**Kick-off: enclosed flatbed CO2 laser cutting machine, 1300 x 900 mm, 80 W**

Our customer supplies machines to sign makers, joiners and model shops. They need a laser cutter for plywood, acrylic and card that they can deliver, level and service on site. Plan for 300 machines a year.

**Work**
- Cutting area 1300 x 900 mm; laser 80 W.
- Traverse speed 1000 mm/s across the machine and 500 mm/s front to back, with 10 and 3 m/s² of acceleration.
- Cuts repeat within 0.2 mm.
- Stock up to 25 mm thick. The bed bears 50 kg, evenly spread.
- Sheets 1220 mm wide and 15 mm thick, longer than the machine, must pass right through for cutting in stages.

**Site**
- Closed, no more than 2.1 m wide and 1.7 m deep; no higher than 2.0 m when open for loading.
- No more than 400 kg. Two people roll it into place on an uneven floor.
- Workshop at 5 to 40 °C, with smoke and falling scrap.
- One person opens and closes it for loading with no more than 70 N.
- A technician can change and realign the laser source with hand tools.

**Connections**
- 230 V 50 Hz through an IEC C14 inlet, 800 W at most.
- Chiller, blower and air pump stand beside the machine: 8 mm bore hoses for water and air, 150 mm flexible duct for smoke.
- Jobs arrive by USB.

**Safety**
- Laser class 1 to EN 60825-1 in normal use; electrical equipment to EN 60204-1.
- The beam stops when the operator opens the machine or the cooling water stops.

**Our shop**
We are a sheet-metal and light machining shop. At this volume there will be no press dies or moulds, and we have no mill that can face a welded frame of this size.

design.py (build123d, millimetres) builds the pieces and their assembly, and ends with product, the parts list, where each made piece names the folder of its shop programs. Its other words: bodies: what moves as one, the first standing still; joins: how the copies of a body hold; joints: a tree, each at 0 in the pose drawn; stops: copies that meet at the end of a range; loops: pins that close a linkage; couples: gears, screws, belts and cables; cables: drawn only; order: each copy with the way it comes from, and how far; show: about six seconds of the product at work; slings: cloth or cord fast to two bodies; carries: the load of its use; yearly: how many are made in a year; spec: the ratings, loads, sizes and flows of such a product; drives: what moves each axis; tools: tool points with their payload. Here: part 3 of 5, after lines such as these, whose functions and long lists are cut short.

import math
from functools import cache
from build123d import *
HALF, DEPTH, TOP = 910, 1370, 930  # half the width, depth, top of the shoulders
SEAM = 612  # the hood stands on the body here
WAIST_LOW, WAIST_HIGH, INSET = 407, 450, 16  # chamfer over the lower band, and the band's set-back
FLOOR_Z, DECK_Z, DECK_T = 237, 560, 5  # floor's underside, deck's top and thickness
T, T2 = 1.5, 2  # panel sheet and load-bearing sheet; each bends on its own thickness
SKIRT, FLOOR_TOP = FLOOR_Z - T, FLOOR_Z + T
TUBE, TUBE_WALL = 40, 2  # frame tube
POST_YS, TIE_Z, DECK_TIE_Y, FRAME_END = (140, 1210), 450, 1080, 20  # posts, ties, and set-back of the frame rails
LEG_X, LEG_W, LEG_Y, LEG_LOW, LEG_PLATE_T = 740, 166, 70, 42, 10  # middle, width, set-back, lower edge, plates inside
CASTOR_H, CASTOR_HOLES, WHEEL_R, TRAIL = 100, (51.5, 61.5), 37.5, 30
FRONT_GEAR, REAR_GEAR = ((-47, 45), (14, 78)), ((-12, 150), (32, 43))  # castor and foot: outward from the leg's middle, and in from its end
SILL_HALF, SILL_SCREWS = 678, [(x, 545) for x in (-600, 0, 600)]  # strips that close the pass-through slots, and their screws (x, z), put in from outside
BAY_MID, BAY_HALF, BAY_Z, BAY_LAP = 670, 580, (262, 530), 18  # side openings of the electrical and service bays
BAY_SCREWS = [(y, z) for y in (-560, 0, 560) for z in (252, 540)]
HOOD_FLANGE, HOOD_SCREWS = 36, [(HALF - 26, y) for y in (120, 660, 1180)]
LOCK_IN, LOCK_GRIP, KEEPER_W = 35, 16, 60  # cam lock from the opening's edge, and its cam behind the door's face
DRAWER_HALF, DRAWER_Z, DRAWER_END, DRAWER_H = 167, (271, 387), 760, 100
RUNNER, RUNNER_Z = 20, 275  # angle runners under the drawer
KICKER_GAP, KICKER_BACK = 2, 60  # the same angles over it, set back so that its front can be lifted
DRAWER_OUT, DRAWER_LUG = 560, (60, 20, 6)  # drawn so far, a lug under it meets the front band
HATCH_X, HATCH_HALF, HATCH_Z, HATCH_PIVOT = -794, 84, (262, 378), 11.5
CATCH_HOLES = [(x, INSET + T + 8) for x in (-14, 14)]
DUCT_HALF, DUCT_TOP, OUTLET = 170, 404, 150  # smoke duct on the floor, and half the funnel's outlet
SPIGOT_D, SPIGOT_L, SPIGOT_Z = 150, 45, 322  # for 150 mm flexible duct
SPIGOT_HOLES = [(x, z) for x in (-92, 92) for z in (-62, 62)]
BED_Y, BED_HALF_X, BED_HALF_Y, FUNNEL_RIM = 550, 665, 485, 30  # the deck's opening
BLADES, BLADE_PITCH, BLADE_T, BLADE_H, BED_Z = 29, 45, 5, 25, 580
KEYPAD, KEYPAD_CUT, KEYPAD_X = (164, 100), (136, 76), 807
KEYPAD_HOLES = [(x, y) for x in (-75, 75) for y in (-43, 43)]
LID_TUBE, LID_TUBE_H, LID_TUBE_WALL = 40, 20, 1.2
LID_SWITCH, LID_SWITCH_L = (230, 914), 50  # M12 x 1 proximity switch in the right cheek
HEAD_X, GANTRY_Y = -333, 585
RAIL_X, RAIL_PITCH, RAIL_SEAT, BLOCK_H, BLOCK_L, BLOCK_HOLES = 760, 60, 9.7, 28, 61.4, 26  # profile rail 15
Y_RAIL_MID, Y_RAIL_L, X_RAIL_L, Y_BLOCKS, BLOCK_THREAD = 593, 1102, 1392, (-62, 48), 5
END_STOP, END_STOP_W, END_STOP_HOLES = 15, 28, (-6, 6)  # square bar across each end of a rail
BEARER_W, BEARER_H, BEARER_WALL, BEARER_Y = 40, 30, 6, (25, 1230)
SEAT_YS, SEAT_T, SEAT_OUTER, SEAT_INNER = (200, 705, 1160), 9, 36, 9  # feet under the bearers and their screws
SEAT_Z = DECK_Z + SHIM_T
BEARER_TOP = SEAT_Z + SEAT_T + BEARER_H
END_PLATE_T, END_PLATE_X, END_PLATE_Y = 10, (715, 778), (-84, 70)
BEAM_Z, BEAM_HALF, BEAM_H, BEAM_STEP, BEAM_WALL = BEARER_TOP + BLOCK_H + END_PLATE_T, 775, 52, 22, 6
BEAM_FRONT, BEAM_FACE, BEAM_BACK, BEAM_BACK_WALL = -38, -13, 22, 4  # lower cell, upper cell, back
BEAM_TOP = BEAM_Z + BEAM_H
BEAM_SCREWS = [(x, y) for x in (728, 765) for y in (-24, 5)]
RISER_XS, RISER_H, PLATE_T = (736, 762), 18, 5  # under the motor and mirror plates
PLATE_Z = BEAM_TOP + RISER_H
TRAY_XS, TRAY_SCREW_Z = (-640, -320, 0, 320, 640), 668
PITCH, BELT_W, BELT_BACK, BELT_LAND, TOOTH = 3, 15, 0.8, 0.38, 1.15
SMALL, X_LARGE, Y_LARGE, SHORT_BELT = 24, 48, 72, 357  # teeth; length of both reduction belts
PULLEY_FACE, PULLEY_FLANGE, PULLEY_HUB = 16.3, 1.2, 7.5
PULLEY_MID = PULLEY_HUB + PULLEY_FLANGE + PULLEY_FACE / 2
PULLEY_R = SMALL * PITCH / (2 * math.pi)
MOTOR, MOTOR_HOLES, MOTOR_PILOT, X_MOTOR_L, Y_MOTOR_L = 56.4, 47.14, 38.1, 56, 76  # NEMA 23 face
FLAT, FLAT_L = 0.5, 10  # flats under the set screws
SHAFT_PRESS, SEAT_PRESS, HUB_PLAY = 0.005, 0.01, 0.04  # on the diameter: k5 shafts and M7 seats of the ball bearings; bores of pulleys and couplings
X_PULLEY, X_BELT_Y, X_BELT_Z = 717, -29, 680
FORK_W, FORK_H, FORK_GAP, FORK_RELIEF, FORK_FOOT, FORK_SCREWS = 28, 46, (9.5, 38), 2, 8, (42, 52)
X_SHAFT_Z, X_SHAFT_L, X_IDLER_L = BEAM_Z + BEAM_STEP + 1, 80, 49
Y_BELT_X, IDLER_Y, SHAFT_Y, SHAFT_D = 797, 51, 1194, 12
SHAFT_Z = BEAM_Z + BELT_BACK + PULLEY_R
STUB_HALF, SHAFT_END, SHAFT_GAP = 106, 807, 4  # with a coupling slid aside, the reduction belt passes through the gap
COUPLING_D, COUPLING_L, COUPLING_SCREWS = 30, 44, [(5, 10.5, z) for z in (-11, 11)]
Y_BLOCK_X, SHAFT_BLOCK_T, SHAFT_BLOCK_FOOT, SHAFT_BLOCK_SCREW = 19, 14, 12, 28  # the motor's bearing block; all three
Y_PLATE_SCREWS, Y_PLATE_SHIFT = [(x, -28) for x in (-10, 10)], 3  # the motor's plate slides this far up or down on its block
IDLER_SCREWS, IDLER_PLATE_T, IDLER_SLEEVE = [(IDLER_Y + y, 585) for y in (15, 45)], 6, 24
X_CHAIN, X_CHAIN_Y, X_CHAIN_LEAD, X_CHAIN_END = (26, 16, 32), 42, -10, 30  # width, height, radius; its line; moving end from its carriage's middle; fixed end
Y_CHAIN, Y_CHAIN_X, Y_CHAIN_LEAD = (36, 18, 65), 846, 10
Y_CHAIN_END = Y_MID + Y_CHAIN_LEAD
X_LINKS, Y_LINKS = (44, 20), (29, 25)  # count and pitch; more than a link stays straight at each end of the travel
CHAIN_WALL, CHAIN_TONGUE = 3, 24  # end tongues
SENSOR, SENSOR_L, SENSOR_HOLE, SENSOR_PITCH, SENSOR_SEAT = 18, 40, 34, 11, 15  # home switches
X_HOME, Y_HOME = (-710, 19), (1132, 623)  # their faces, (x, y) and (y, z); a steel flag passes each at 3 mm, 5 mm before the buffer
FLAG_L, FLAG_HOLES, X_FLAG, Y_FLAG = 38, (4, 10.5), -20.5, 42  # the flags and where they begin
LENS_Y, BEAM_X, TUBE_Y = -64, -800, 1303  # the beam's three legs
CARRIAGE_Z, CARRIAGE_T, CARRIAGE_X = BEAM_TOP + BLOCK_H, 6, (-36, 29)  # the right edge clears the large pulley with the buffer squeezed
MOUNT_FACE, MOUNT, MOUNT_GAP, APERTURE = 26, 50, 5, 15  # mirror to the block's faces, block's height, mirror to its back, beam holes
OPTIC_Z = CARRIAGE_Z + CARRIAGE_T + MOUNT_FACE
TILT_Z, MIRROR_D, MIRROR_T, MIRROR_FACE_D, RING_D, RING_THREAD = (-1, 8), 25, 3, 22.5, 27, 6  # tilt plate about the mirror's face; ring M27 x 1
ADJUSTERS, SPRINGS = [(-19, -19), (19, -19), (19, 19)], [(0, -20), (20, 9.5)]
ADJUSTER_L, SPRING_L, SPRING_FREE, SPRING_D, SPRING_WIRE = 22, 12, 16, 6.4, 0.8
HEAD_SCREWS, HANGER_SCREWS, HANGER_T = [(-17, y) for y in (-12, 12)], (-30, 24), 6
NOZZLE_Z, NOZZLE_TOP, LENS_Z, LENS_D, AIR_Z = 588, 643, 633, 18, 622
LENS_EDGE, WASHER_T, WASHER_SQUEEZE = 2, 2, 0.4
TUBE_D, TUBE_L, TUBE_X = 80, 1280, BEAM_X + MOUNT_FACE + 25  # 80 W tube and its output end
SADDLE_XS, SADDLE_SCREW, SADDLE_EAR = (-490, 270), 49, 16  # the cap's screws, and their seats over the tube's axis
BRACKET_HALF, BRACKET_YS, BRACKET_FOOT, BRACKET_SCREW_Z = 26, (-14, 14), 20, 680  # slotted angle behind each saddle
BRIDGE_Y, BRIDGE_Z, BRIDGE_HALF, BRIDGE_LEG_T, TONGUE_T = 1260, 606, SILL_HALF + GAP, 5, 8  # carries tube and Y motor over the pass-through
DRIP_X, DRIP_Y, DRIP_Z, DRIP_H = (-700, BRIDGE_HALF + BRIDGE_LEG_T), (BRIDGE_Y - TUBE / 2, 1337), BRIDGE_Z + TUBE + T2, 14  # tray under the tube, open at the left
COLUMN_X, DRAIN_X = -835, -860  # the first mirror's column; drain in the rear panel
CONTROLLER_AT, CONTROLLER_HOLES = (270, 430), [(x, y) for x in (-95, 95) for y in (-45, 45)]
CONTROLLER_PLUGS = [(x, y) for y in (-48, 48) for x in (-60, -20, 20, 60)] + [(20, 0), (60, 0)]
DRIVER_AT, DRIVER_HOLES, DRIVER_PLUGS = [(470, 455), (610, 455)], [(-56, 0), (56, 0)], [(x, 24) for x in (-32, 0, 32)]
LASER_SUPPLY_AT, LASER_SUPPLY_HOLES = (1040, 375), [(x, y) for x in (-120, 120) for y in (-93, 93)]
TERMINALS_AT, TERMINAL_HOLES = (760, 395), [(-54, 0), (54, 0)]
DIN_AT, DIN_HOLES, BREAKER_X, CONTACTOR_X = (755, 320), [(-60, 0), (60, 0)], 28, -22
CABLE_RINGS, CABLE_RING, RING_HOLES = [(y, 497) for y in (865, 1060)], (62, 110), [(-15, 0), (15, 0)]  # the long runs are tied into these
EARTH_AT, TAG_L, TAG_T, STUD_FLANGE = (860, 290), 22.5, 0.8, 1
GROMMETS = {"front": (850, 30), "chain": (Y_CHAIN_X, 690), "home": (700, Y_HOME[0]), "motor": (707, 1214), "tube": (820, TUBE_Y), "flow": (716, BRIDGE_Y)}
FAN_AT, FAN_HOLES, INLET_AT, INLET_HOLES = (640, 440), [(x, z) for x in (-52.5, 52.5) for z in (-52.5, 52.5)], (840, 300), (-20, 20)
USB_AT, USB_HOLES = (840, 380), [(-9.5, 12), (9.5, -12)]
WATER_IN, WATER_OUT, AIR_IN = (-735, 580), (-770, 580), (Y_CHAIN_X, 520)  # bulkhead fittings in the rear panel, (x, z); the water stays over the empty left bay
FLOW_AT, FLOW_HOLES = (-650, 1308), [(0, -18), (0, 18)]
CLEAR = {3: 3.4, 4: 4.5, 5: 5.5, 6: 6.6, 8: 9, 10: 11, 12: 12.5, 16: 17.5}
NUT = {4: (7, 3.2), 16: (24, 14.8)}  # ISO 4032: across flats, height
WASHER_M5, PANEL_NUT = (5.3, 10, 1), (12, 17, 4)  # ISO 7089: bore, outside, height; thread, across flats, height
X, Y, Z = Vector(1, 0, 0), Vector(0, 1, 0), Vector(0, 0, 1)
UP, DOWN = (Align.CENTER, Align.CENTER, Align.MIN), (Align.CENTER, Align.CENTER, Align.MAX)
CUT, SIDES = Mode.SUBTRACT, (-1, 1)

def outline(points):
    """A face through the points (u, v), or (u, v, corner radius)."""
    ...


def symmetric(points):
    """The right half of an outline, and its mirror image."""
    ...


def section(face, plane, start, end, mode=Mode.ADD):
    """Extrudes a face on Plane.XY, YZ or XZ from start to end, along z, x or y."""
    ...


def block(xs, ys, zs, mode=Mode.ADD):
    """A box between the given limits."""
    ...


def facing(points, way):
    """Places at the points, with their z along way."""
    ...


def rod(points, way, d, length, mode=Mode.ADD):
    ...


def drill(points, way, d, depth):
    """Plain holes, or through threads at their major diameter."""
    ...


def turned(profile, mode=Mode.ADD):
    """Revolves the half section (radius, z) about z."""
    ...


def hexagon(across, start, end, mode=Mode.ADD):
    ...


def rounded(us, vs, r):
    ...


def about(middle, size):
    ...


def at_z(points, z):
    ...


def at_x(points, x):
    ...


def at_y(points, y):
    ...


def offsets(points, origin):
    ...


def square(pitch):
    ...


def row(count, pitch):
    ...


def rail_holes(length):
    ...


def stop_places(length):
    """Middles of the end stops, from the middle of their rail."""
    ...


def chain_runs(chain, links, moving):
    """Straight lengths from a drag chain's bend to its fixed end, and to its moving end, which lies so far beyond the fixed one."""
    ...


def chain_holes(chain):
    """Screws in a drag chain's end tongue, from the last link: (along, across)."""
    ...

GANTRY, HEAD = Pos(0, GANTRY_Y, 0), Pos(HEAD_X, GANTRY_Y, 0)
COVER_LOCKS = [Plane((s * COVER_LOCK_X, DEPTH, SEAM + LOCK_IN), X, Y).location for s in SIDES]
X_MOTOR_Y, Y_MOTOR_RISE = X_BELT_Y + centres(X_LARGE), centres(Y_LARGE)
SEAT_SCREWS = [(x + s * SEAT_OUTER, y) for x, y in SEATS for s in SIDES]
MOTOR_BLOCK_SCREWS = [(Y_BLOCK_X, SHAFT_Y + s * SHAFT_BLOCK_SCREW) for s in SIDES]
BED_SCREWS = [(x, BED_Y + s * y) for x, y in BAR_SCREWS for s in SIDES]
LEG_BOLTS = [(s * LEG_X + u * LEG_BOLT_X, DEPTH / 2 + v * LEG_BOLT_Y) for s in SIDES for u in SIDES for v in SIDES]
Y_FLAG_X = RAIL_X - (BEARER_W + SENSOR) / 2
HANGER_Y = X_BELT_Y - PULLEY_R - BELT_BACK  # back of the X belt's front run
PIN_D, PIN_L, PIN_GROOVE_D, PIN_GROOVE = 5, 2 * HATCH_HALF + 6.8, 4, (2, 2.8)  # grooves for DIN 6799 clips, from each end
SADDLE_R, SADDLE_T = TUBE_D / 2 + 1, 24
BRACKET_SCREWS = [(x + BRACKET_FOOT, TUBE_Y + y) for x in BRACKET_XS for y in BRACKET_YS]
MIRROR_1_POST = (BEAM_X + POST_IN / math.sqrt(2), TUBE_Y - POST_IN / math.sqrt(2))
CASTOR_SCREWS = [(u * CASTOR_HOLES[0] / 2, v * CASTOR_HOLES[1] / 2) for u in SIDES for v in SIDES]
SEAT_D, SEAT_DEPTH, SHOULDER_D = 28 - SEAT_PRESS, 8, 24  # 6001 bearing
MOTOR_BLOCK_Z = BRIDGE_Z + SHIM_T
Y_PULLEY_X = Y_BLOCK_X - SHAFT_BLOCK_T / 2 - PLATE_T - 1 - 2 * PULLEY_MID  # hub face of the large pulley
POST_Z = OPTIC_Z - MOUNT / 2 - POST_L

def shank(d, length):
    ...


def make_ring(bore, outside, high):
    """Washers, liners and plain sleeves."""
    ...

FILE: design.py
def toothed_rim(teeth, start):
    """Flanges and grooves of an HTD 3M pulley, from z = start."""
    r = teeth * PITCH / (2 * math.pi) - BELT_LAND
    with BuildSketch() as rim:
        Circle(r)
        with PolarLocations(r, teeth):
            Polygon((0.3, 1.15), (-1.28, 0.65), (-1.28, -0.65), (0.3, -1.15), align=None, mode=CUT)
    section(rim.sketch, Plane.XY, start + PULLEY_FLANGE, start + PULLEY_FLANGE + PULLEY_FACE)
    rod([(0, 0, start), (0, 0, start + PULLEY_FLANGE + PULLEY_FACE)], Z, round(2 * r + 4), PULLEY_FLANGE)


PULLEY_HUBS = {(SMALL, 8): 16, (SMALL, 12): 20, (X_LARGE, 8): 22, (Y_LARGE, 12): 26}


@cache
def make_pulley(teeth, bore):
    with BuildPart() as pulley:
        Cylinder(PULLEY_HUBS[teeth, bore] / 2, PULLEY_HUB, align=UP)
        toothed_rim(teeth, PULLEY_HUB)
        Hole((bore + HUB_PLAY) / 2)
        drill([(0, 0, PULLEY_HUB / 2)], X, 4, PULLEY_HUBS[teeth, bore] / 2)
    return pulley.part


@cache
def make_idler_wheel():
    with BuildPart() as wheel:
        toothed_rim(SMALL, PULLEY_HUB - PULLEY_MID)
        Hole(5.05)
        with Locations((0, 0, 0)):
            Cylinder(7.05, 12.1, mode=CUT)
    return wheel.part


@cache
def make_idler_sleeve():
    low = RAIL_X + BEARER_W / 2 + IDLER_PLATE_T - Y_BELT_X
    with BuildPart() as sleeve:
        turned([(3.05, low), (5, low), (5, -6), (7, -6), (7, 6), (5, 6), (5, low + IDLER_SLEEVE), (3.05, low + IDLER_SLEEVE)])
    return sleeve.part


@cache
def make_belt(teeth, apart):
    """Round a pulley of that many teeth at the origin and a small one at x = apart."""
    r1, r2 = teeth * PITCH / (2 * math.pi), PULLEY_R
    lean = math.asin((r1 - r2) / apart)
    wrap1, run, wrap2 = r1 * (math.pi / 2 + lean), apart * math.cos(lean), r2 * (math.pi / 2 - lean)
    half = wrap1 + run + wrap2

    def point(s, out):  # s along the pitch line, clockwise from the far side of the first pulley
        if s < 0 or s > half:
            x, y = point(-s if s < 0 else 2 * half - s, out)
            return x, -y
        if s < wrap1:
            return -(r1 + out) * math.cos(s / r1), (r1 + out) * math.sin(s / r1)
        if s < wrap1 + run:
            return (r1 + out) * math.sin(lean) + (s - wrap1) * math.cos(lean), (r1 + out) * math.cos(lean) - (s - wrap1) * math.sin(lean)
        return apart + (r2 + out) * math.cos((half - s) / r2), (r2 + out) * math.sin((half - s) / r2)

    tooth = [(-0.92, 0), (-0.5, TOOTH), (0.5, TOOTH), (0.92, 0)]
    inside = [point(k * PITCH + u, -BELT_LAND - deep) for k in range(round(2 * half / PITCH)) for u, deep in tooth]
    a, b = point(wrap1, BELT_BACK), point(wrap1 + run, BELT_BACK)
    with BuildPart() as belt:
        with BuildLine() as back:
            Line(a, b)
            ThreePointArc(b, point(half, BELT_BACK), (b[0], -b[1]))
            Line((b[0], -b[1]), (a[0], -a[1]))
            ThreePointArc((a[0], -a[1]), point(0, BELT_BACK), a)
        section(Face(back.wire(), [Wire.make_polygon(inside)]), Plane.XY, *about(0, BELT_W))
    return belt.part


BEARINGS = {"6001": (12, 28, 8, 0), "F688": (8, 16, 5, 1)}  # bore, outside, width, flange


@cache
def make_bearing_inner(size):
    bore, outside, wide, _ = BEARINGS[size]
    return make_ring(bore, bore + 0.32 * (outside - bore), wide)


@cache
def make_bearing_outer(size):
    bore, outside, wide, flange = BEARINGS[size]
    with BuildPart() as ring:
        Cylinder(outside / 2, wide, align=UP)
        if flange:
            Cylinder(outside / 2 + flange, flange, align=UP)
        Hole((bore + 0.32 * (outside - bore)) / 2 + 0.05)
    return ring.part


@cache
def make_coupling():
    """Slit toward +y, with a clamp screw for each shaft."""
    r = COUPLING_D / 2
    with BuildPart() as coupling:
        Cylinder(r, COUPLING_L)
        Hole((SHAFT_D + SHAFT_PRESS) / 2)
        block(about(0, 1.5), (0, r), about(0, COUPLING_L), CUT)
        block((0, r), (-r, r), about(0, 1), CUT)
        drill(COUPLING_SCREWS, X, 7.6, r)
        drill(COUPLING_SCREWS, -X, CLEAR[4], COUPLING_SCREWS[0][0])
        drill(COUPLING_SCREWS, -X, 4, r + 5)
    return coupling.part


@cache
def make_drag_chain(size, lower, upper, count, pitch):
    """From its fixed end at the origin: lower mm toward -x, round the bend, and upper mm back."""
    wide, high, r = size

    def place(s):
        if s < lower:
            return Pos(-s, high / 2)
        turn = min((s - lower) / r, math.pi)
        return Pos(-lower - r * math.sin(turn) + max(s - lower - math.pi * r, 0), high / 2 + r - r * math.cos(turn)) * Rot(0, 0, -math.degrees(turn))

    links, pins = ([place((k + first) * pitch) for k in range(count - (first > 0.5))] for first in (0.5, 1))
    with BuildSketch() as cheeks:
        with Locations(*links):
            SlotOverall(pitch + high / 2, high)
        with Locations(*pins):
            Circle(high / 6, mode=CUT)
    with BuildSketch() as bars:
        with Locations(*links), GridLocations(1, high - CHAIN_WALL, 1, 2):
            Rectangle(pitch / 3, CHAIN_WALL)
    with BuildPart() as chain:
        for s in SIDES:
            section(cheeks.sketch, Plane.XZ, *about(s * (wide - CHAIN_WALL) / 2, CHAIN_WALL))
        section(bars.sketch, Plane.XZ, *about(0, wide - 2 * CHAIN_WALL))
        for x, z in ((0, 0), (upper - lower, high + 2 * r - CHAIN_WALL)):
            block((x - 6, x + CHAIN_TONGUE), about(0, wide), (z, z + CHAIN_WALL))
            drill([(x + u, v, z) for u, v in chain_holes(size)], Z, CLEAR[3], CHAIN_WALL)
    return chain.part


X_CHAIN_RUNS = chain_runs(X_CHAIN, X_LINKS, HEAD_X + X_CHAIN_LEAD - X_CHAIN_END)
Y_CHAIN_RUNS = chain_runs(Y_CHAIN, Y_LINKS, GANTRY_Y + Y_CHAIN_LEAD - Y_CHAIN_END)
X_CHAIN_BEND, Y_CHAIN_BEND = X_CHAIN_END - X_CHAIN_RUNS[0], Y_CHAIN_END - Y_CHAIN_RUNS[0]


@cache
def make_proximity_switch():
    """Its seat on z = 0, its sensing end at x = 0, its lead at the other."""
    with BuildPart() as switch:
        block((0, SENSOR_L), about(0, SENSOR), (0, SENSOR))
        with Locations(*[(SENSOR_HOLE, s * SENSOR_PITCH / 2, SENSOR) for s in SIDES]):
            CounterBoreHole(3.2 / 2, 5.8 / 2, SENSOR - SENSOR_SEAT)
    return switch.part


@cache
def make_lid_switch():
    with BuildPart() as switch:
        turned([(0, 0), (5.5, 0), (6, 0.5), (6, LID_SWITCH_L - 8), (5.2, LID_SWITCH_L - 8), (5.2, LID_SWITCH_L), (0, LID_SWITCH_L)])
    return switch.part


# ---------------------------------------------------------------- bought: optics, water and air

TUBE_CAP, ELECTRODE, WATER_PORTS = 30, 21, (70, TUBE_L - 70)


@cache
def make_laser_tube():
    """Along z from the output end: gas jacket, water jacket and discharge bore; the water outlet is toward +x."""
    r, a, b = TUBE_D / 2, TUBE_CAP, TUBE_L - TUBE_CAP
    with BuildPart() as tube:
        turned([(5, a), (18, a), (r, a + 25, 12), (r, b - 25, 12), (18, b), (5, b)])
        turned([(14, a + 8), (r - 2.5, a + 30), (r - 2.5, b - 30), (14, b - 8)], CUT)
        for z, way in zip(WATER_PORTS, (X, -X)):
            rod([way * 10 + Z * z], way, 9, r + 10)
            rod([way * (r + 13) + Z * z], way, 10.4, 3)  # hose bead
            drill([way * 8 + Z * z], way, 6, r + 12)
        turned([(7, a + 8), (12, a + 8), (12, b - 8), (7, b - 8)], CUT)
    return tube.part


@cache
def make_tube_end():
    with BuildPart() as cap:
        turned([(5, 0), (18, 0), (18, 8), (15, 8), (15, 11), (18, 11), (18, 19), (15, 19), (15, 22), (18, 22), (18, TUBE_CAP), (5, TUBE_CAP)])
        rod([(0, 17, 4)], Y, 3, ELECTRODE - 17)  # electrode pin
    return cap.part


@cache
def make_anode_boot():
    """Its bore is 1 mm under the tube's end, and stretches over it; the skirt lies on the glass."""
    with BuildPart() as boot:
        turned([(0, -8), (26, -8, 4), (26, TUBE_CAP), (33, TUBE_CAP + 12), (28.6, TUBE_CAP + 12), (18, TUBE_CAP), (17.5, TUBE_CAP), (17.5, 0), (0, 0)])
        drill([(0, 16, 4)], Y, 7, 12)
    return boot.part


SADDLE_HOLES = [(SADDLE_T / 2, y, BRACKET_SCREW_Z - OPTIC_Z) for y in BRACKET_YS]


@cache
def make_saddle():
    low, ear = BRACKET_SCREW_Z - OPTIC_Z - 12, SADDLE_SCREW + 5
    with BuildPart() as saddle:
        section(outline(symmetric([(BRACKET_HALF, low, 3), (BRACKET_HALF, -54, 6), (ear, -22, 6), (ear, -1)])), Plane.YZ, *about(0, SADDLE_T))
        drill([(-SADDLE_T / 2, 0, 0)], X, 2 * SADDLE_R, SADDLE_T)
        drill(SADDLE_HOLES, -X, 5, 12)
        drill([(0, s * SADDLE_SCREW, -1) for s in SIDES], -Z, 4, 12)
    return saddle.part


@cache
def make_saddle_cap():
    with BuildPart() as cap:
        rod([(-SADDLE_T / 2, 0, 0)], X, 2 * SADDLE_R + 12, SADDLE_T)
        block(about(0, SADDLE_T), about(0, 2 * SADDLE_SCREW + 10), (0, SADDLE_EAR))
        drill([(-SADDLE_T / 2, 0, 0)], X, 2 * SADDLE_R, SADDLE_T)
        block(about(0, SADDLE_T), about(0, 200), (-100, 1), CUT)
        drill([(0, s * SADDLE_SCREW, 0) for s in SIDES], Z, CLEAR[4], SADDLE_EAR)
    return cap.part


@cache
def make_mirror():
    with BuildPart() as disc:
        Cylinder(MIRROR_D / 2, MIRROR_T, align=UP)
    return disc.part


@cache
def make_lens():
    """Plano-convex, with the convex face up."""
    with BuildPart() as lens:
        with BuildSketch(Plane.XZ):
            with BuildLine():
                Polyline((0, 2.4), (0, 0), (LENS_D / 2, 0), (LENS_D / 2, LENS_EDGE), (7.5, LENS_EDGE))
                RadiusArc((7.5, LENS_EDGE), (0, 2.4), -70.5)
            make_face()
        revolve(axis=Axis.Z)
    return lens.part


@cache
def make_air_elbow():
    with BuildPart() as elbow:
        shank(5, 4)
        hexagon(8, 0, 4)
        rod([(0, 0, 4)], Z, 9, 9)
        rod([(-6.4, 0, 13)], X, 12.8, 27.4)
        drill([(0, 0, -4)], Z, 2.5, 17)
        drill([(21, 0, 13)], -X, 6, 23)
    return elbow.part


@cache
def make_pointer():
    with BuildPart() as module:
        turned([(0, -9), (4, -9), (4, 0), (6, 0), (6, 20), (0, 20)])
    return module.part


BULKHEAD_IN = 26

@cache
def make_bulkhead_fitting(hose):
    """A barb for that bore of hose inside, and one for 8 mm outside."""
    r, bore = hose / 2, 0.375 * hose
    with BuildPart() as fitting:
        turned([(0, -BULKHEAD_IN), (r, -BULKHEAD_IN), (r + 0.6, -20), (r, -20), (r, -12), (6, -12), (6, 0), (4, 5), (4, 14), (4.6, 14), (4, 20), (0, 20)])
        hexagon(17, 0, 5)
        Hole(bore)
    return fitting.part


FLOW_Z, FLOW_HALF = 26, 40


@cache
def make_flow_switch():
    with BuildPart() as switch:
        section(rounded(about(0, 30), about(0, 46), 4), Plane.XY, 0, 4)
        block(about(0, 44), about(0, 26), (4, FLOW_Z + 13))
        rod([(-FLOW_HALF, 0, FLOW_Z)], X, 9, 2 * FLOW_HALF)
        rod([(s * (FLOW_HALF - 5) - 1.5, 0, FLOW_Z) for s in SIDES], X, 10.4, 3)  # hose beads
        drill([(-FLOW_HALF, 0, FLOW_Z)], X, 6, 2 * FLOW_HALF)
        drill(at_z(FLOW_HOLES, 0), Z, CLEAR[4], 4)
    return switch.part


# ---------------------------------------------------------------- bought: electrics

PLUG, PLUG_IN, PLUG_OUT, PLUG_GRIP = (20, 10), 6, 8, 0.03
CONTROLLER_H, DRIVER_H, SUPPLY_STEP, DIN_H = 30, 34, 17, 72


def plug_outline(x, y, over=0):
    """Keyed by one cut corner."""
    (a, b), (c, d) = about(x, PLUG[0] + over), about(y, PLUG[1] + over)
    return outline([(a, c), (b, c), (b, d - 3), (b - 3, d), (a, d)])


def sockets(points, top):
    for x, y in points:
        section(plug_outline(x, y), Plane.XY, top - PLUG_IN, top, CUT)


@cache
def make_plug():
    with BuildPart() as plug:
        section(plug_outline(0, 0, PLUG_GRIP), Plane.XY, -PLUG_IN, 0)
        block(about(0, PLUG[0] + 2), about(0, PLUG[1] + 2), (0, PLUG_OUT))
    return plug.part


@cache
def make_controller():
    with BuildPart() as case:
        block(about(0, 200), about(0, 120), (0, 2))
        section(rounded(about(0, 180), about(0, 120), 3), Plane.XY, 2, CONTROLLER_H)
        sockets(CONTROLLER_PLUGS, CONTROLLER_H)
        drill(at_z(CONTROLLER_HOLES, 0), Z, CLEAR[4], 2)
    return case.part


@cache
def make_stepper_driver():
    with BuildPart() as case:
        block(about(0, 120), about(0, 75), (0, 2))
        block(about(0, 102), about(0, 75), (2, DRIVER_H))
        with Locations((0, -18, DRIVER_H)), GridLocations(1, 6, 1, 6):
            Box(102, 3, 8, align=DOWN, mode=CUT)  # cooling fins
        sockets(DRIVER_PLUGS, DRIVER_H)
        drill(at_z(DRIVER_HOLES, 0), Z, CLEAR[4], 2)
    return case.part


@cache
def make_supply(length, wide, holes):
    """Enclosed power supply on its mounting brackets, with its terminals on the step toward +x."""
    with BuildPart() as case:
        Box(length, wide, 30, align=UP)
        block((length / 2 - 15, length / 2), about(0, wide), (SUPPLY_STEP, 30), CUT)
        with Locations((-8, 0, 30)), GridLocations(8.5, wide / 2.2, int(length / 12), 2):
            Box(3, wide / 3, 1, align=DOWN, mode=CUT)
        for x, y in holes:
            block(about(x, 16), about(y, 14), (0, 2))
        drill(at_z(holes, 0), Z, CLEAR[4], 2)
    return case.part


@cache
def make_laser_supply():
    with BuildPart() as case:
        Box(280, 173, 97, align=UP)
        for x, y in LASER_SUPPLY_HOLES:
            block(about(x, 24), about(y, 14), (0, 2))
        drill(at_z(LASER_SUPPLY_HOLES, 0), Z, CLEAR[4], 2)
        with BuildSketch(Plane.YZ.offset(140)):  # fan guard
            with Locations((-20, 48)):
                for r in (40, 30, 20):
                    Circle(r)
                    Circle(r - 5, mode=CUT)
        extrude(amount=-2, mode=CUT)
    return case.part


@cache
def make_terminal_strip():
    with BuildPart() as strip:
        block(about(0, 120), about(0, 22), (0, 4))
        block(about(0, 96), about(0, 22), (4, SUPPLY_STEP + 4))
        with Locations((0, 0, SUPPLY_STEP)), GridLocations(12, 1, 8, 1):
            Box(9.5, 22, 4, align=UP, mode=CUT)
        drill(at_z(TERMINAL_HOLES, 0), Z, CLEAR[4], 4)
    return strip.part


@cache
def make_din_rail():  # EN 60715, 35 x 7.5
    with BuildPart() as rail:
        section(outline([*symmetric([(13.5, 0), (13.5, 6.5), (17.5, 6.5), (17.5, 7.5), (12.5, 7.5), (12.5, 1)])]), Plane.YZ, -70, 70)
        drill(at_z(DIN_HOLES, 0), Z, CLEAR[4], 1)
    return rail.part


@cache
def make_din_unit(wide):
    """Breaker or contactor, with the hooks that snap over a 35 mm rail."""
    with BuildPart() as unit:
        section(outline(symmetric([(17.6, 7.5), (17.6, 6.45), (17, 6.45), (17.6, 3), (19, 3), (19, 20), (21, 20), (21, 7.5), (40, 7.5), (40, 50), (22, 50), (22, DIN_H)])), Plane.YZ, *about(0, wide))
        block(about(0, wide / 2), (-4, 6), (DIN_H, DIN_H + 6))
    return unit.part


@cache
def make_fan():
    with BuildPart() as fan:
        section(rounded(about(0, 120), about(0, 120), 6), Plane.XY, 0, 25)
        Hole(115.6 / 2)
        drill(at_z(FAN_HOLES, 0), Z, 4, 25)
        rod([(0, 0, 2)], Z, 42, 23)
        with Locations((0, 0, 23.5)), PolarLocations(39, 4, 45):
            Box(40, 3.4, 3)
        with Locations((0, 0, 11)), PolarLocations(36, 7), Locations(Rot(35, 0, 0)):
            Box(36, 26, 1.2)
    return fan.part


INLET_IN = 24


@cache
def make_mains_inlet():
    with BuildPart() as inlet:
        section(outline(symmetric([(15.5, -25.75, 2), (25, 0, 5), (15.5, 25.75, 2)])), Plane.XY, 0, 3)
        section(rounded(about(0, 27.2), about(0, 47.2), 2), Plane.XY, -INLET_IN, 0)
        section(outline(symmetric([(12, -21), (12, -10), (7, -5)])), Plane.XY, -14, 3, CUT)
        block(about(0, 19), (8, 20), (3, 6))
        drill([(x, 0, 0) for x in INLET_HOLES], Z, CLEAR[3], 3)
    return inlet.part


USB_IN, USB_FLANGE, USB_SCREWS = 20, 4, [(-x, z) for x, z in USB_HOLES]


@cache
def make_usb_socket():
    """Its flange lies behind the panel, whose outer face is z = 0."""
    with BuildPart() as socket:
        section(rounded(about(0, 26), about(0, 31), 3.5), Plane.XY, -T - USB_FLANGE, -T)
        rod([(0, 0, 1)], -Z, 23.6, USB_IN + 1)
        block(about(0, 8.5), about(0, 7.8), (-8, 1), CUT)
        drill(at_z(USB_SCREWS, -T), -Z, 3, USB_FLANGE)
    return socket.part


@cache
def make_cable_ring():
    wide, high = CABLE_RING
    with BuildPart() as ring:
        section(rounded(about(0, wide), (0, high), 6), Plane.YZ, -6, 6)
        section(rounded(about(0, wide - 8), (4, high - 4), 2), Plane.YZ, -6, 6, CUT)
        block(about(0, 42), about(0, 14), (0, 2))
        drill(at_z(RING_HOLES, 0), Z, CLEAR[4], 2)
    return ring.part


@cache
def make_keypad():
    with BuildPart() as keypad:
        section(rounded(about(0, KEYPAD[0]), about(0, KEYPAD[1]), 5), Plane.XY, 0, 5.5)
        section(rounded(about(0, KEYPAD_CUT[0] - 1), about(0, KEYPAD_CUT[1] - 1), 2), Plane.XY, -25, 0)
        block((-66, 14), (-14, 38), (4.5, 5.5), CUT)
        drill(at_z(KEYPAD_HOLES, 0), Z, 3, 5)
        with BuildSketch(Plane.XY.offset(5.5)):
            with Locations((48, 0)), GridLocations(17, 17, 3, 5):
                RectangleRounded(12, 11, 2)
            with Locations((-26, -32)), GridLocations(17, 1, 5, 1):
                RectangleRounded(12, 11, 2)
        extrude(amount=0.8)
    return keypad.part


@cache
def make_display():
    with BuildPart() as display:
        block((-66, 14), (-14, 38), (4.5, 5.5))
    return display.part


SWITCH_DEEP = 47


@cache
def make_button(kind):
    """Operator for a 22 mm hole; the panel's face is z = 0."""
    heads = {"stop": [(14.7, 0), (14.7, 7), (11, 7), (11, 12), (20, 12), (20, 24, 7), (0, 25)], "start": [(14.7, 0), (14.7, 9), (11, 9), (11, 12, 1), (0, 12)], "key": [(14.7, 0), (14.7, 9, 2), (0, 9)]}
    with BuildPart() as button:
        turned([(0, -14), (11, -14), (11, 0), *heads[kind]])
        if kind == "key":
            section(outline(symmetric([(4, 9), (4, 15), (11, 19, 3), (11, 36, 9)])), Plane.XZ, -1.5, 1.5)
    return button.part


@cache
def make_contact_block():
    with BuildPart() as contacts:
        rod([(0, 0, -T)], -Z, 29, 16)
        block(about(0, 22), about(0, 38), (-SWITCH_DEEP, -T - 16))
        drill([(0, 0, -T)], -Z, 22, 14)
    return contacts.part


# ---------------------------------------------------------------- where each copy stands, in the order of assembly

AT, BODIES, JOINS, ORDER = {}, {"frame": []}, [], []
HERE = Location()


def copies(name, places, body):
    names = [f"{name}-{len(AT.get(name, [])) + k + 1}" for k in range(len(places))]
    AT.setdefault(name, []).extend(places)
    BODIES.setdefault(body, []).extend(names)
    return names


def turned_by(place, way):
    return [round(v, 5) + 0 for v in (place * Pos(way)).position - place.position]


def put(steps, name, places, way=Z, travel=60, body="frame", then=(), **more):
    """Copies of one piece, which come from the side way of their own axes; then lists the moves further out."""
    names, ways = copies(name, places, body), {}
    for copy, place in zip(names, places):
        ways.setdefault(tuple(turned_by(place, way)), []).append(copy)
    for side, same in ways.items():
        route = {"path": [[v * travel for v in side], *map(list, then)]} if then else {"from": list(side), "travel": travel}
        steps.append({"put": same, **route, **more})
    return names


def one(steps, name, place=HERE, way=Z, travel=60, body="frame", then=()):
    return put(steps, name, [place], way, travel, body, then)[0]


def unit(steps, parts, way, travel=60):
    """The parts (name, place, body) of a bought unit, put together."""
    names = [copies(name, [place], body)[0] for name, place, body in parts]
    steps.append({"put": names, "from": [round(v, 5) + 0 for v in way], "travel": travel})
    return names


def wind(steps, name, place, body="frame"):
    """A belt or strip that is laid round what carries it."""
    names = copies(name, [place], body)
    steps.append({"put": names, "in_place": "wound"})
    return names[0]


def bring(steps, name, group, way, travel):
    """A group that is built on the bench."""
    ORDER.append({"group": name, "steps": group})
    steps.append({"put": [f"@{name}"], "from": [round(v, 5) + 0 for v in way], "travel": travel})


def screw(steps, name, points, way, frame=HERE, body="frame", **more):
    """Screws whose heads bear at the points and face way."""
    return put(steps, name, [frame * p for p in facing(points, way)], Z, int(name.rpartition("x")[2]) + 10, body, **more)


def join(kind, one_copy, others):
    JOINS.extend([one_copy, other, kind] for other in ([others] if isinstance(others, str) else others))


def place(origin, x_dir=X, z_dir=Z):
    return Plane(origin, x_dir, z_dir).location


def fit_pulley(steps, name, at, bore, body, way=Z, travel=40):
    pulley = one(steps, name, at, way, travel, body)
    screw(steps, "Set screw M4x5", [(bore / 2 - FLAT + 5, 0, PULLEY_HUB / 2)], X, at, body)
    return pulley


def fit_bearing(steps, size, at, way, housing, outer_body, inner_body, travel=20):
    outer, inner = unit(steps, [(f"Bearing {size} outer ring", at, outer_body), (f"Bearing {size} inner ring", at, inner_body)], way, travel)
    join("press", outer, housing)
    return inner


def fit_rail(steps, name, length, line, body, blocks, moving):
    """A rail with its blocks (name, place along it); they are slid aside for the screws under them."""
    names = unit(steps, [(name, line, body), *((block, line * Pos(u, 0, 0), moving) for block, u in blocks)], Z)[1:]
    under = [x for x in rail_holes(length) if any(abs(x - u) < BLOCK_L / 2 + 4 for _, u in blocks)]
    screw(steps, "Cap screw M4x16", [(x, 0, RAIL_SEAT) for x in rail_holes(length) if x not in under], Z, line, body)
    screw(steps, "Cap screw M4x16", [(x, 0, RAIL_SEAT) for x in under], Z, line, body, aside={block: turned_by(line, X * s * 80) for block, s in zip(names, SIDES)})


def fit_buffers(steps, line, length, body="frame"):
    """An end stop with its rubber pad at each end of the rail on that line."""
    for s, x in zip(SIDES, stop_places(length)):
        bench, at = [], line * place((x, 0, 0), X * s)
        join("glue", one(bench, "End stop", at, body=body), one(bench, "Buffer", at, -X, body=body))
        bring(steps, f"buffer {len(AT['Buffer'])}", bench, Z, 40)
        screw(steps, "Button screw M5x20", [(0, y, END_STOP) for y in END_STOP_HOLES], Z, at, body)


def fit_shims(steps, spots, z, way):
    """Round the screws at the spots; way gives, for each, the side that its slot opens to."""
    put(steps, "Shim", [place((*spot, z), way(*spot).cross(Z)) for spot in spots], travel=20)


def fit_slotted(steps, name, points, way):
    """Screws on washers, in slots."""
    put(steps, "Washer M5", facing(points, way), travel=10)
    screw(steps, name, [Vector(p) + way * WASHER_M5[2] for p in points], way)


def fit_hinge(steps, leaf, flap, body):
    return unit(steps, [("Hinge leaf", leaf, "frame"), ("Hinge flap", flap, body)], turned_by(flap, Z), 30)


def fit_lock(steps, at, door, lock):
    unit(steps, [("Lock barrel", at, door), ("Lock plug", at, lock)], turned_by(at, Z), 30)
    one(steps, "Lock nut", at * Pos(0, 0, -T - 3), -Z, 25, door)


def fit_cam(steps, at, lock):
    one(steps, "Lock cam", at, -Z, 60, lock, then=[(0, 0, -200)])
    screw(steps, "Button screw M4x6", [(0, 0, -LOCK_GRIP - 2)], -Z, at, lock)


def fit_sensor(steps, at, body="frame"):
    one(steps, "Home switch", at, Z, 30, body)
    screw(steps, "Cap screw M3x20", [(SENSOR_HOLE, s * SENSOR_PITCH / 2, SENSOR_SEAT) for s in SIDES], Z, at, body)


def fit_flag(steps, at, body):
    one(steps, "Home flag", at, Z, 20, body)
    screw(steps, "Button screw M3x8", [(x, 0, T2) for x in FLAG_HOLES], Z, at, body)


def bolt(steps, points, grip, at, body="frame"):
    """M3 screws with locking nuts; the heads bear at the points and face +z of at."""
    screw(steps, "Button screw M3x10", points, Z, at, body)
    put(steps, "Nyloc nut M3", [at * p for p in facing([(x, y, z - grip) for x, y, z in points], -Z)], travel=12, body=body)


def fit_earth(steps, host, at, body="frame"):
    """A stud welded on before coating and masked, with ring terminal, spring washer and nut; returns the terminal's place."""
    tag = at * Pos(0, 0, STUD_FLANGE)
    join("weld", host, one(steps, "Earth stud", at, Z, 15, body))
    for name, z in (("Earth tag", 0), ("Spring washer M4", TAG_T), ("Nut M4", TAG_T + 0.5)):
        one(steps, name, tag * Pos(0, 0, z), Z, 12, body)
    return tag


def mirror_mount(steps, name, origin, entry, leaving, body):
    """Block, tilt plate, mirror, three adjusters with lock nuts and two preload springs; entry and leaving are the block's open faces."""
    at, plate, back = place(origin, leaving - entry, -entry - leaving), [], TILT_Z[1]
    one(steps, name, at, body=body)
    one(plate, "Tilt plate", at, body=body)
    one(plate, "Mirror", at, body=body)
    one(plate, "Mirror ring", at * Pos(0, 0, MIRROR_T), body=body)
    put(plate, "Adjuster nut", [at * Pos(x, y, back) for x, y in ADJUSTERS], body=body)
    put(plate, "Adjuster", [at * Pos(x, y, -MOUNT_GAP) for x, y in ADJUSTERS], body=body)
    bring(steps, f"tilt plate {len(AT['Tilt plate'])}", plate, turned_by(at, Z), 40)
    put(steps, "Mirror spring", [at * Pos(x, y, back) for x, y in SPRINGS], body=body)
    screw(steps, "Cap screw M4x30", at_z(SPRINGS, back + SPRING_L), Z, at, body)


def mirror_stand(steps, name, origin, entry, leaving, post, body):
    """A mirror mount screwed on its post, which is clamped in a plate's slot between two nuts."""
    mount, at = [], Pos(*post)
    mirror_mount(mount, "Mirror block", origin, entry, leaving, body)
    one(mount, "Mirror post", at * Pos(0, 0, POST_Z), -Z, body=body)
    screw(mount, "Cap screw M6x40", [(0, 0, POST_Z)], -Z, at, body)
    one(mount, "Panel nut", at * Pos(0, 0, PLATE_Z + PLATE_T), -Z, 40, body)
    bring(steps, name, mount, Z, 40)
    one(steps, "Panel nut", at * Pos(0, 0, PLATE_Z - PANEL_NUT[2]), -Z, 25, body)


# Body weldment: MIG, stitched on the sheet. Body, legs, hood and lid are each welded and coated before anything is screwed to them;
# the order lists both kinds of step together
floor = one(ORDER, "Floor")
join("weld", floor, put(ORDER, "Leg tie", [Pos(0, y, FLOOR_Z - TUBE / 2) for y in (LEG_Y + TUBE / 2, DEPTH - LEG_Y - TUBE / 2)], -Z))
posts = put(ORDER, "Post", [place((s * RAIL_X, y, (FLOOR_TOP + DECK_Z - DECK_T - TUBE) / 2), Z, X * s) for s in SIDES for y in POST_YS], X)
join("weld", floor, posts)
for k, tie in enumerate(put(ORDER, "Frame tie", [Pos(0, y, TIE_Z) for y in POST_YS], Z, 120)):
    join("weld", tie, posts[k::2])
frame_rails = put(ORDER, "Frame rail", [place((s * RAIL_X, DEPTH / 2, DECK_Z - DECK_T - TUBE / 2), Y) for s in SIDES])
for k, frame_rail in enumerate(frame_rails):
    join("weld", frame_rail, posts[2 * k:2 * k + 2])
deck_tie = one(ORDER, "Frame tie", Pos(0, DECK_TIE_Y, DECK_Z - DECK_T - TUBE / 2))
join("weld", deck_tie, frame_rails)
bench = []
duct = one(bench, "Duct")
kickers, runners = (put(bench, "Drawer runner", [place((s * (DUCT_HALF - T), FRAME_END + DRAWER_END / 2 + back, z), Y * s) for s in SIDES], -Z, 140)
                    for back, z in ((KICKER_BACK, RUNNER_Z + DRAWER_H + KICKER_GAP), (0, RUNNER_Z - T2)))
join("weld", duct, kickers + runners)
join("weld", one(bench, "Drawer stop", Pos(0, DRAWER_END, RUNNER_Z), Y, 700), runners)
bring(ORDER, "duct", bench, -Y, DEPTH)
join("weld", duct, floor)
bench = []
funnel_sides = put(bench, "Funnel side", [place((0, BED_Y, 0), X * s) for s in SIDES], X)
funnel_ends = put(bench, "Funnel end", [place((0, BED_Y, 0), Y * s) for s in SIDES], X)
for wall in funnel_sides:
    join("weld", wall, funnel_ends)
join("weld", one(bench, "Bed bar", Pos(-BED_HALF_X, BED_Y, BED_Z - BLADE_H - 0.3 - LID_TUBE_H / 2)), funnel_sides)  # the blades settle on it under load
bring(ORDER, "funnel", bench, Z, 200)
join("weld", duct, funnel_sides + funnel_ends)
deck = one(ORDER, "Deck")
join("weld", deck, [deck_tie] + frame_rails + funnel_sides + funnel_ends)
bench = []
bridge = one(bench, "Bridge", Pos(0, BRIDGE_Y, BRIDGE_Z + TUBE / 2))
bridge_legs = [one(bench, "Bridge leg", Pos(s * (BRIDGE_HALF + BRIDGE_LEG_T / 2), 0, 0), X * s) for s in SIDES]
join("weld", bridge, [*bridge_legs, one(bench, "Motor tongue", Pos(0, 0, BRIDGE_Z), -Z)])
drip_tray = one(bench, "Drip tray")
for d, spots in ((5, BRACKET_SCREWS), (4, offsets(FLOW_HOLES, FLOW_AT))):
    join("press", drip_tray, put(bench, f"Clinch nut M{d}", facing(at_z(spots, DRIP_Z - T2), -Z), travel=10))
join("weld", drip_tray, [bridge, *bridge_legs, one(bench, "Drip tray end", Pos(DRIP_X[1], 0, 0), X)])
bring(ORDER, "bridge", bench, Z, 120)
column = one(ORDER, "Mirror column", place((COLUMN_X, MIRROR_1_POST[1], (DECK_Z + PLATE_Z) / 2), Z, X), X)
join("weld", deck, [*bridge_legs, column])
join("weld", column, one(ORDER, "Mirror shelf", Pos(0, 0, PLATE_Z)))
bench, HATCH = [], Pos(HATCH_X, 0, 0)
front_band = one(bench, "Front band")
join("weld", front_band, one(bench, "Hatch frame", HATCH, Y))
bring(ORDER, "front band", bench, -Y, 100)
bench = []
front_panel = one(bench, "Front panel")
join("press", front_panel, put(bench, "Clinch nut M5", facing(at_y(SILL_SCREWS, T), Y), travel=10))
bring(ORDER, "front panel", bench, -Y, 60)
join("weld", front_band, [floor, front_panel])
side_panels = []
for s, hand in zip(SIDES, ("left", "right")):
    bench = []
    side_panels.append(one(bench, f"Side panel {hand}"))
    bay_sill = one(bench, "Bay sill", place((0, BAY_MID, 0), X * s), X)
    join("weld", bay_sill, [side_panels[-1], floor])
    for panel, inset, level in ((bay_sill, INSET, BAY_SCREWS[0][1]), (side_panels[-1], 0, BAY_SCREWS[1][1])):
        join("press", panel, put(bench, "Clinch nut M4", facing([(s * (HALF - T - inset), BAY_MID + y, z) for y, z in BAY_SCREWS if z == level], X * -s), travel=10))
    join("press", side_panels[-1], put(bench, "Clinch nut M5", facing([(s * x, y, SEAM - T) for x, y in HOOD_SCREWS], -Z), travel=10))
    bring(ORDER, f"{hand} panel", bench, X * s, 100)
bench = []
rear_panel = one(bench, "Rear panel")
join("press", rear_panel, put(bench, "Clinch nut M4", facing(at_y(offsets(SPIGOT_HOLES, (0, SPIGOT_Z)), DEPTH - T), -Y), travel=10))
join("press", rear_panel, put(bench, "Clinch nut M5", facing(at_y(SILL_SCREWS, DEPTH - T), -Y), travel=10))
join("weld", rear_panel, put(bench, "Keeper", COVER_LOCKS, -Z))
BODY_EARTH = fit_earth(bench, rear_panel, place((INLET_AT[0] - 60, DEPTH - T, INLET_AT[1] + 30), -Z, -Y))
bring(ORDER, "rear panel", bench, Y, 100)
join("weld", deck, [front_panel, rear_panel])
join("weld", floor, rear_panel)
for panel in side_panels:
    join("weld", panel, [floor, deck, front_band, front_panel, rear_panel])

for s, hand in zip(SIDES, ("left", "right")):
    bench, leg = [], Pos(s * LEG_X, DEPTH / 2, 0)
    ends = [(-1, DEPTH - LEG_Y, "Rear", "Swivel", TRAIL, *REAR_GEAR), (1, LEG_Y, "Front", "Fixed", 0, *FRONT_GEAR)]
    shell = one(bench, "Leg shell", leg)
    plates = put(bench, "Leg plate", [leg * place((0, 0, FLOOR_Z - LEG_PLATE_T), X * e) for e in SIDES])
    plates += [one(bench, f"{end} castor plate", place((s * LEG_X, y, CASTOR_H + LEG_PLATE_T / 2), X * s, Z * s * e), Z * -s * e, 80) for e, y, end, *_ in ends]
    for plate, (e, y, *_, (u, v)) in zip(plates[2:], ends):
        join("weld", plate, one(bench, "Weld nut M16", Pos(s * (LEG_X + u), y + e * v, CASTOR_H + LEG_PLATE_T), travel=20))
    other = one(bench, "Leg shell", leg * Rot(0, 0, 180), X, 200)
    join("weld", shell, [other, *plates])
    join("weld", other, plates)
    for e, y, _, kind, trail, *gear in ends:
        castor, foot = (place((s * (LEG_X + u), y + e * v, 0), X * e) for u, v in gear)
        unit(bench, [(f"{kind} castor fork", castor, "frame"), (f"{kind} castor wheel", castor * place((0, trail, WHEEL_R), Y, X), "frame")], -Z, 110)
        screw(bench, "Cap screw M8x12", at_z(CASTOR_SCREWS, CASTOR_H - 2.5), -Z, castor)
        one(bench, "Foot nut", foot * Pos(0, 0, CASTOR_H - NUT[16][1]), -Z, 80)
        one(bench, "Levelling foot", foot, -Z, 140)
    bring(ORDER, f"{hand} leg", bench, -Z, 60)
    put(ORDER, "Hex bolt M10x12", facing([(x, y, FLOOR_TOP) for x, y in LEG_BOLTS if x * s > 0], Z), then=[(s * 260, 0, 0)])

# Exhaust, hatch, drawer and the services in the rear panel.
bench, EXHAUST = [], place((0, DEPTH, SPIGOT_Z), X, Y)
join("weld", one(bench, "Spigot flange", EXHAUST), one(bench, "Spigot", EXHAUST * Pos(0, 0, T2)))
bring(ORDER, "spigot", bench, Y, 30)
screw(ORDER, "Button screw M4x6", at_z(SPIGOT_HOLES, T2), Z, EXHAUST)
one(ORDER, "Magnetic catch", HATCH * Pos(0, 0, HATCH_Z[1] + 1), -Z, 40, then=[(0, -80, 0)])
screw(ORDER, "Button screw M3x8", at_z(CATCH_HOLES, HATCH_Z[1] + 1 + T), Z, HATCH, then=[(0, 60, 0), (0, 0, -70), (0, -130, 0)])
bench = []
join("snap", one(bench, "Hatch", HATCH, body="hatch"), one(bench, "Pull", place((HATCH_X, INSET, sum(HATCH_Z) / 2), X, -Y), body="hatch"))
bring(ORDER, "hatch", bench, -Y, 60)
HATCH_AXIS = place((HATCH_X - HATCH_HALF - 3.4, INSET + HATCH_PIVOT, HATCH_Z[0] + HATCH_PIVOT), Y, X)
one(ORDER, "Hatch pin", HATCH_AXIS, Z, 2 * HATCH_HALF + 10)
put(ORDER, "E-clip", [HATCH_AXIS * Pos(0, 0, z) * Rot(0, 0, -90) for z in (PIN_GROOVE[0] + 0.05, PIN_L - PIN_GROOVE[1] + 0.05)], Y, 20)
bench = []
drawer_tray = one(bench, "Drawer tray", body="drawer")
drawer_front = one(bench, "Drawer front", way=-Y, body="drawer")
drawer_lug = one(bench, "Drawer lug", Pos(0, INSET + T + DRAWER_OUT + DRAWER_LUG[1] / 2, RUNNER_Z), -Z, body="drawer")
join("weld", drawer_tray, [drawer_front, drawer_lug])
join("snap", drawer_front, one(bench, "Pull", place((0, INSET, sum(DRAWER_Z) / 2), X, -Y), body="drawer"))
ORDER += [{"group": "drawer", "steps": bench}, {"put": ["@drawer"], "path": [[0, -DRAWER_OUT, 0], [0, 0, KICKER_GAP], [0, DRAWER_OUT - DRAWER_END - 20, 0]]}]
put(ORDER, "Grommet", [Pos(x, y, DECK_Z) for x, y in GROMMETS.values()], travel=15)
one(ORDER, "Fan", place((FAN_AT[0], DEPTH - T, FAN_AT[1]), X, -Y), travel=30, then=[(0, 0, -110), (0, -300, 0), (400, 0, 0)])
screw(ORDER, "Button screw M4x10", at_y(offsets(FAN_HOLES, FAN_AT), DEPTH), Y)
INLET = place((INLET_AT[0], DEPTH, INLET_AT[1]), -X, Y)
one(ORDER, "Mains inlet", INLET)
bolt(ORDER, [(x, 0, 3) for x in INLET_HOLES], 3 + T, INLET)
USB = place((USB_AT[0], DEPTH, USB_AT[1]), -X, Y)
one(ORDER, "USB socket", USB, -Z, 200, then=[(200, 0, 0)])
screw(ORDER, "Button screw M3x6", at_z(USB_SCREWS, 0), Z, USB)
put(ORDER, "Water fitting", facing(at_y([WATER_IN, WATER_OUT], DEPTH), Y))
put(ORDER, "Air fitting", facing(at_y([AIR_IN], DEPTH), Y))
put(ORDER, "Panel nut", facing(at_y([WATER_IN, WATER_OUT, AIR_IN], DEPTH - T), -Y), travel=30)

# Y rails on their bearers. The right one is set to a straight edge and is the datum; both are levelled on shims, and the left is tightened as the gantry runs along it.
BEARER_Z = BEARER_TOP - BEARER_H / 2
fit_shims(ORDER, SEAT_SCREWS, DECK_Z, lambda x, y: X * math.copysign(1, math.copysign(RAIL_X, x) - x))
for s, hand in zip(SIDES, ("left", "right")):
    bench, line = [], place((s * RAIL_X, 0, BEARER_TOP), Y)
    one(bench, "Rail bearer", Pos(s * RAIL_X, 0, BEARER_Z))
    put(bench, "Rail seat", [Pos(s * RAIL_X, y, SEAT_Z) for y in SEAT_YS], -Z)
    screw(bench, "Cap screw M5x10", [(s * RAIL_X + u * SEAT_INNER, y, SEAT_Z + 5.5) for y in SEAT_YS for u in SIDES], -Z)
    fit_rail(bench, "Y rail", Y_RAIL_L, line * Pos(Y_RAIL_MID, 0, 0), "frame", [("Y block", GANTRY_Y + y - Y_RAIL_MID) for y in Y_BLOCKS], "gantry")
    fit_buffers(bench, line * Pos(Y_RAIL_MID, 0, 0), Y_RAIL_L)
    one(bench, "Idler plate", Pos(s * (RAIL_X + (BEARER_W + IDLER_PLATE_T) / 2) - IDLER_PLATE_T / 2, 0, 0), X * s)
    screw(bench, "Cap screw M5x12", at_x(IDLER_SCREWS, s * (RAIL_X + BEARER_W / 2 + IDLER_PLATE_T)), X * s)
    idler = place((s * Y_BELT_X, IDLER_Y, SHAFT_Z), Z, X * s)
    unit(bench, [("Idler sleeve", idler, "frame"), ("Idler wheel", idler, f"{hand} y idler")], X * s)
    screw(bench, "Cap screw M6x30", [(s * (RAIL_X + BEARER_W / 2 + IDLER_PLATE_T + IDLER_SLEEVE), IDLER_Y, SHAFT_Z)], X * s)
    bring(ORDER, f"{hand} rail", bench, Z, 80)
fit_sensor(ORDER, place((RAIL_X - BEARER_W / 2, *Y_HOME), -Z, -X))
screw(ORDER, "Cap screw M5x16", at_z(SEAT_SCREWS, SEAT_Z + SEAT_T), Z)


def on_shaft(x, way=1):
    """A place on the Y cross shaft, with z along it and the set screws up."""
    return place((x, SHAFT_Y, SHAFT_Z), Z, X * way)


def fit_bearing_block(steps, name, x, way):
    at = place((x, SHAFT_Y, SHAFT_Z), Y * way, X * way)
    return fit_bearing(steps, "6001", at * Pos(0, 0, SHAFT_BLOCK_T / 2 - SEAT_DEPTH), X * way, one(steps, name, at), "frame", "y shaft"), at


# Y drive: motor, 3:1 reduction, stub, couplings and cross shafts.
fit_shims(ORDER, MOTOR_BLOCK_SCREWS, BRIDGE_Z, lambda x, y: Y * math.copysign(1, SHAFT_Y - y))
bench = []
inner, middle = fit_bearing_block(bench, "Motor block", Y_BLOCK_X, -1)
join("press", inner, one(bench, "Stub shaft", on_shaft(-STUB_HALF), Z, 2 * STUB_HALF, "y shaft"))
Y_PLATE = middle * Pos(0, 0, SHAFT_BLOCK_T / 2)
Y_MOTOR = Y_PLATE * Pos(0, Y_MOTOR_RISE, 0)
one(bench, "Y motor plate", Y_PLATE, travel=STUB_HALF + 30)
fit_slotted(bench, "Cap screw M5x20", at_x(offsets(Y_PLATE_SCREWS, (SHAFT_Y, SHAFT_Z)), Y_BLOCK_X + SHAFT_BLOCK_T / 2), X)
y_large_pulley = fit_pulley(bench, "Pulley 72T", on_shaft(Y_PULLEY_X), SHAFT_D, "y shaft", -Z, STUB_HALF)
COUPLINGS = [on_shaft(s * (STUB_HALF + SHAFT_GAP / 2), s) for s in SIDES]
couplings = put(bench, "Coupling", COUPLINGS, body="y shaft")
y_pulleys = []
for s, hand, coupling in zip(SIDES, ("left", "right"), couplings):
    half = []
    inner, _ = fit_bearing_block(half, "Bearing block", s * RAIL_X, s)
    cross_shaft = one(half, "Cross shaft", on_shaft(s * (STUB_HALF + SHAFT_GAP), s), -Z, 80, "y shaft")
    join("press", inner, cross_shaft)
    join("clamp", coupling, [cross_shaft, "Stub shaft-1"])
    y_pulleys.append(fit_pulley(half, "Shaft pulley 24T", on_shaft(s * (Y_BELT_X - PULLEY_MID), s), SHAFT_D, "y shaft"))
    bring(bench, f"{hand} cross shaft", half, X * s, 40)
bring(ORDER, "y drive", bench, Z, 100)
screw(ORDER, "Cap screw M5x20", [(x, y, z + SHAFT_BLOCK_FOOT) for x, z in ((-RAIL_X, BEARER_TOP), (Y_BLOCK_X, MOTOR_BLOCK_Z), (RAIL_X, BEARER_TOP)) for _, y in MOTOR_BLOCK_SCREWS], Z)
unit(ORDER, [("Y motor", Y_MOTOR, "frame"), ("Y motor rotor", Y_MOTOR * Rot(0, 0, 90 + 180 / SMALL), "y motor")], X)
screw(ORDER, "Cap screw M5x10", at_z(square(MOTOR_HOLES), -5), -Z, Y_MOTOR)
y_motor_pulley = fit_pulley(ORDER, "Pulley 24T", Y_MOTOR * Pos(0, 0, PLATE_T + 1) * Rot(0, 0, 90 + 180 / SMALL), 8, "y motor")
y_short_belt = wind(ORDER, "Y reduction belt", on_shaft(Y_PULLEY_X + PULLEY_MID))

# Bed, shimmed true to the nozzle, and the sills of the pass-through.
fit_shims(ORDER, BED_SCREWS, DECK_Z, lambda x, y: Y * math.copysign(1, BED_Y - y))
blade_bars = put(ORDER, "Blade bar", [place((0, BED_Y, 0), X * s) for s in SIDES])
screw(ORDER, "Button screw M5x8", at_z(BED_SCREWS, SEAT_Z + T2), Z)
for blade in put(ORDER, "Blade", [place((x, BED_Y, BED_Z - BLADE_H), Y) for x in row(BLADES, BLADE_PITCH)], travel=40):
    join("rests", blade, blade_bars)
put(ORDER, "Sill", [HERE, place((0, DEPTH, 0), -X)], -Y)
screw(ORDER, "Button screw M5x8", at_y(SILL_SCREWS, -T), -Y)
screw(ORDER, "Button screw M5x8", at_y(SILL_SCREWS, DEPTH + T), Y)

# Gantry, built on the bench. Its screws, all set screws and the mirror mounts' spring screws go in with thread locker.
gantry = []
one(gantry, "Gantry beam", GANTRY * Pos(0, 0, BEAM_Z), body="gantry")
for hand in ("left", "right"):
    one(gantry, f"End plate {hand}", GANTRY * Pos(0, 0, BEAM_Z), -Z, body="gantry")
screw(gantry, "Cap screw M4x12", [(s * x, y, BEAM_Z - END_PLATE_T + 4.5) for s in SIDES for x, y in BEAM_SCREWS], -Z, GANTRY, "gantry")
fit_rail(gantry, "X rail", X_RAIL_L, GANTRY * Pos(0, 0, BEAM_TOP), "gantry", [("X block", HEAD_X)], "head")
fit_flag(gantry, GANTRY * place((Y_FLAG_X, Y_FLAG, BEAM_Z - END_PLATE_T), Y, -Z), "gantry")
fit_buffers(gantry, GANTRY * Pos(0, 0, BEAM_TOP), X_RAIL_L, "gantry")
one(gantry, "Chain tray", GANTRY, Y, body="gantry")
screw(gantry, "Button screw M4x6", [(x, BEAM_BACK + T2, TRAY_SCREW_Z) for x in TRAY_XS], Y, GANTRY, "gantry")
# Each upper bearing is pressed up to its shaft's shoulder first, by a sleeve on the inner ring. A stepped ram on collar and flange then sets both in the fork,
# with both rings of the lower bearing on a flat anvil, so that no press force passes through the balls.
x_pulleys = []

for s, shaft, turning in ((-1, "X idler shaft", "x idler"), (1, "X drive shaft", "x shaft")):
    bench, spindle, at = [], [], GANTRY * place((s * X_PULLEY, X_BELT_Y, BEAM_Z + BEAM_STEP), X * s)
    fork = one(bench, "Pulley fork", at, body="gantry")
    x_shaft = one(spindle, shaft, GANTRY * place((s * X_PULLEY, X_BELT_Y, X_SHAFT_Z), -Y), body=turning)
    rings = [fit_bearing(bench, "F688", at * place((0, 0, FORK_RELIEF - 1)), -Z, fork, "gantry", turning),
             fit_bearing(spindle, "F688", at * place((0, 0, FORK_H + 1), X, -Z), -Z, fork, "gantry", turning, X_SHAFT_L)]
    join("press", x_shaft, rings)
    pulley = GANTRY * place((s * X_PULLEY, X_BELT_Y, X_BELT_Z + PULLEY_MID), -Y, -Z)
    x_pulleys.append(one(bench, "Pulley 24T", pulley, X, 40, turning))
    bring(bench, f"{turning} spindle", spindle, Z, X_SHAFT_L)
    screw(bench, "Set screw M4x5", [(4 - FLAT + 5, 0, PULLEY_HUB / 2)], X, pulley, turning)
    bring(gantry, f"{turning} fork", bench, Z, 60)
    screw(gantry, "Cap screw M4x16", [(x, 0, FORK_FOOT) for x in FORK_SCREWS], Z, at, "gantry")
x_large_pulley = fit_pulley(gantry, "Pulley 48T", GANTRY * place((X_PULLEY, X_BELT_Y, PLATE_Z + PLATE_T + 1), -Y), 8, "x shaft")
x_belt = wind(gantry, "X belt", GANTRY * Pos(-X_PULLEY, X_BELT_Y, X_BELT_Z), "gantry")

# Head: carriage, third mirror, lens and nozzle.
carriage, mount, lens = [], [], []
AXIS, HANGER = HEAD * Pos(0, LENS_Y, 0), HEAD * place((0, HANGER_Y, X_BELT_Z), X, -Y)
one(carriage, "Carriage plate", HEAD * Pos(0, 0, CARRIAGE_Z), body="head")
one(carriage, "Belt hanger", HANGER, -Y, body="head")
screw(carriage, "Cap screw M3x12", [(x, HANGER_Y - HANGER_T / 2, CARRIAGE_Z + CARRIAGE_T) for x in HANGER_SCREWS], Z, HEAD, "head")
fit_flag(carriage, HEAD * place((X_FLAG, BEAM_BACK, CARRIAGE_Z + CARRIAGE_T / 2), -X, Y), "head")
mirror_mount(mount, "Head block", (HEAD_X, GANTRY_Y + LENS_Y, OPTIC_Z), -X, -Z, "head")
bring(carriage, "mirror 3", mount, Z, 60)
screw(carriage, "Cap screw M4x12", at_z(HEAD_SCREWS, CARRIAGE_Z), -Z, AXIS, "head")
bring(gantry, "carriage", carriage, Z, 80)
one(gantry, "Chain bracket", HEAD, body="head")
for y, lift, name in ((-1, 0, "Cap screw M4x10"), (1, T2, "Cap screw M4x12")):
    screw(gantry, name, [(s * BLOCK_HOLES / 2, y * BLOCK_HOLES / 2, CARRIAGE_Z + CARRIAGE_T + lift) for s in SIDES], Z, HEAD, "head")
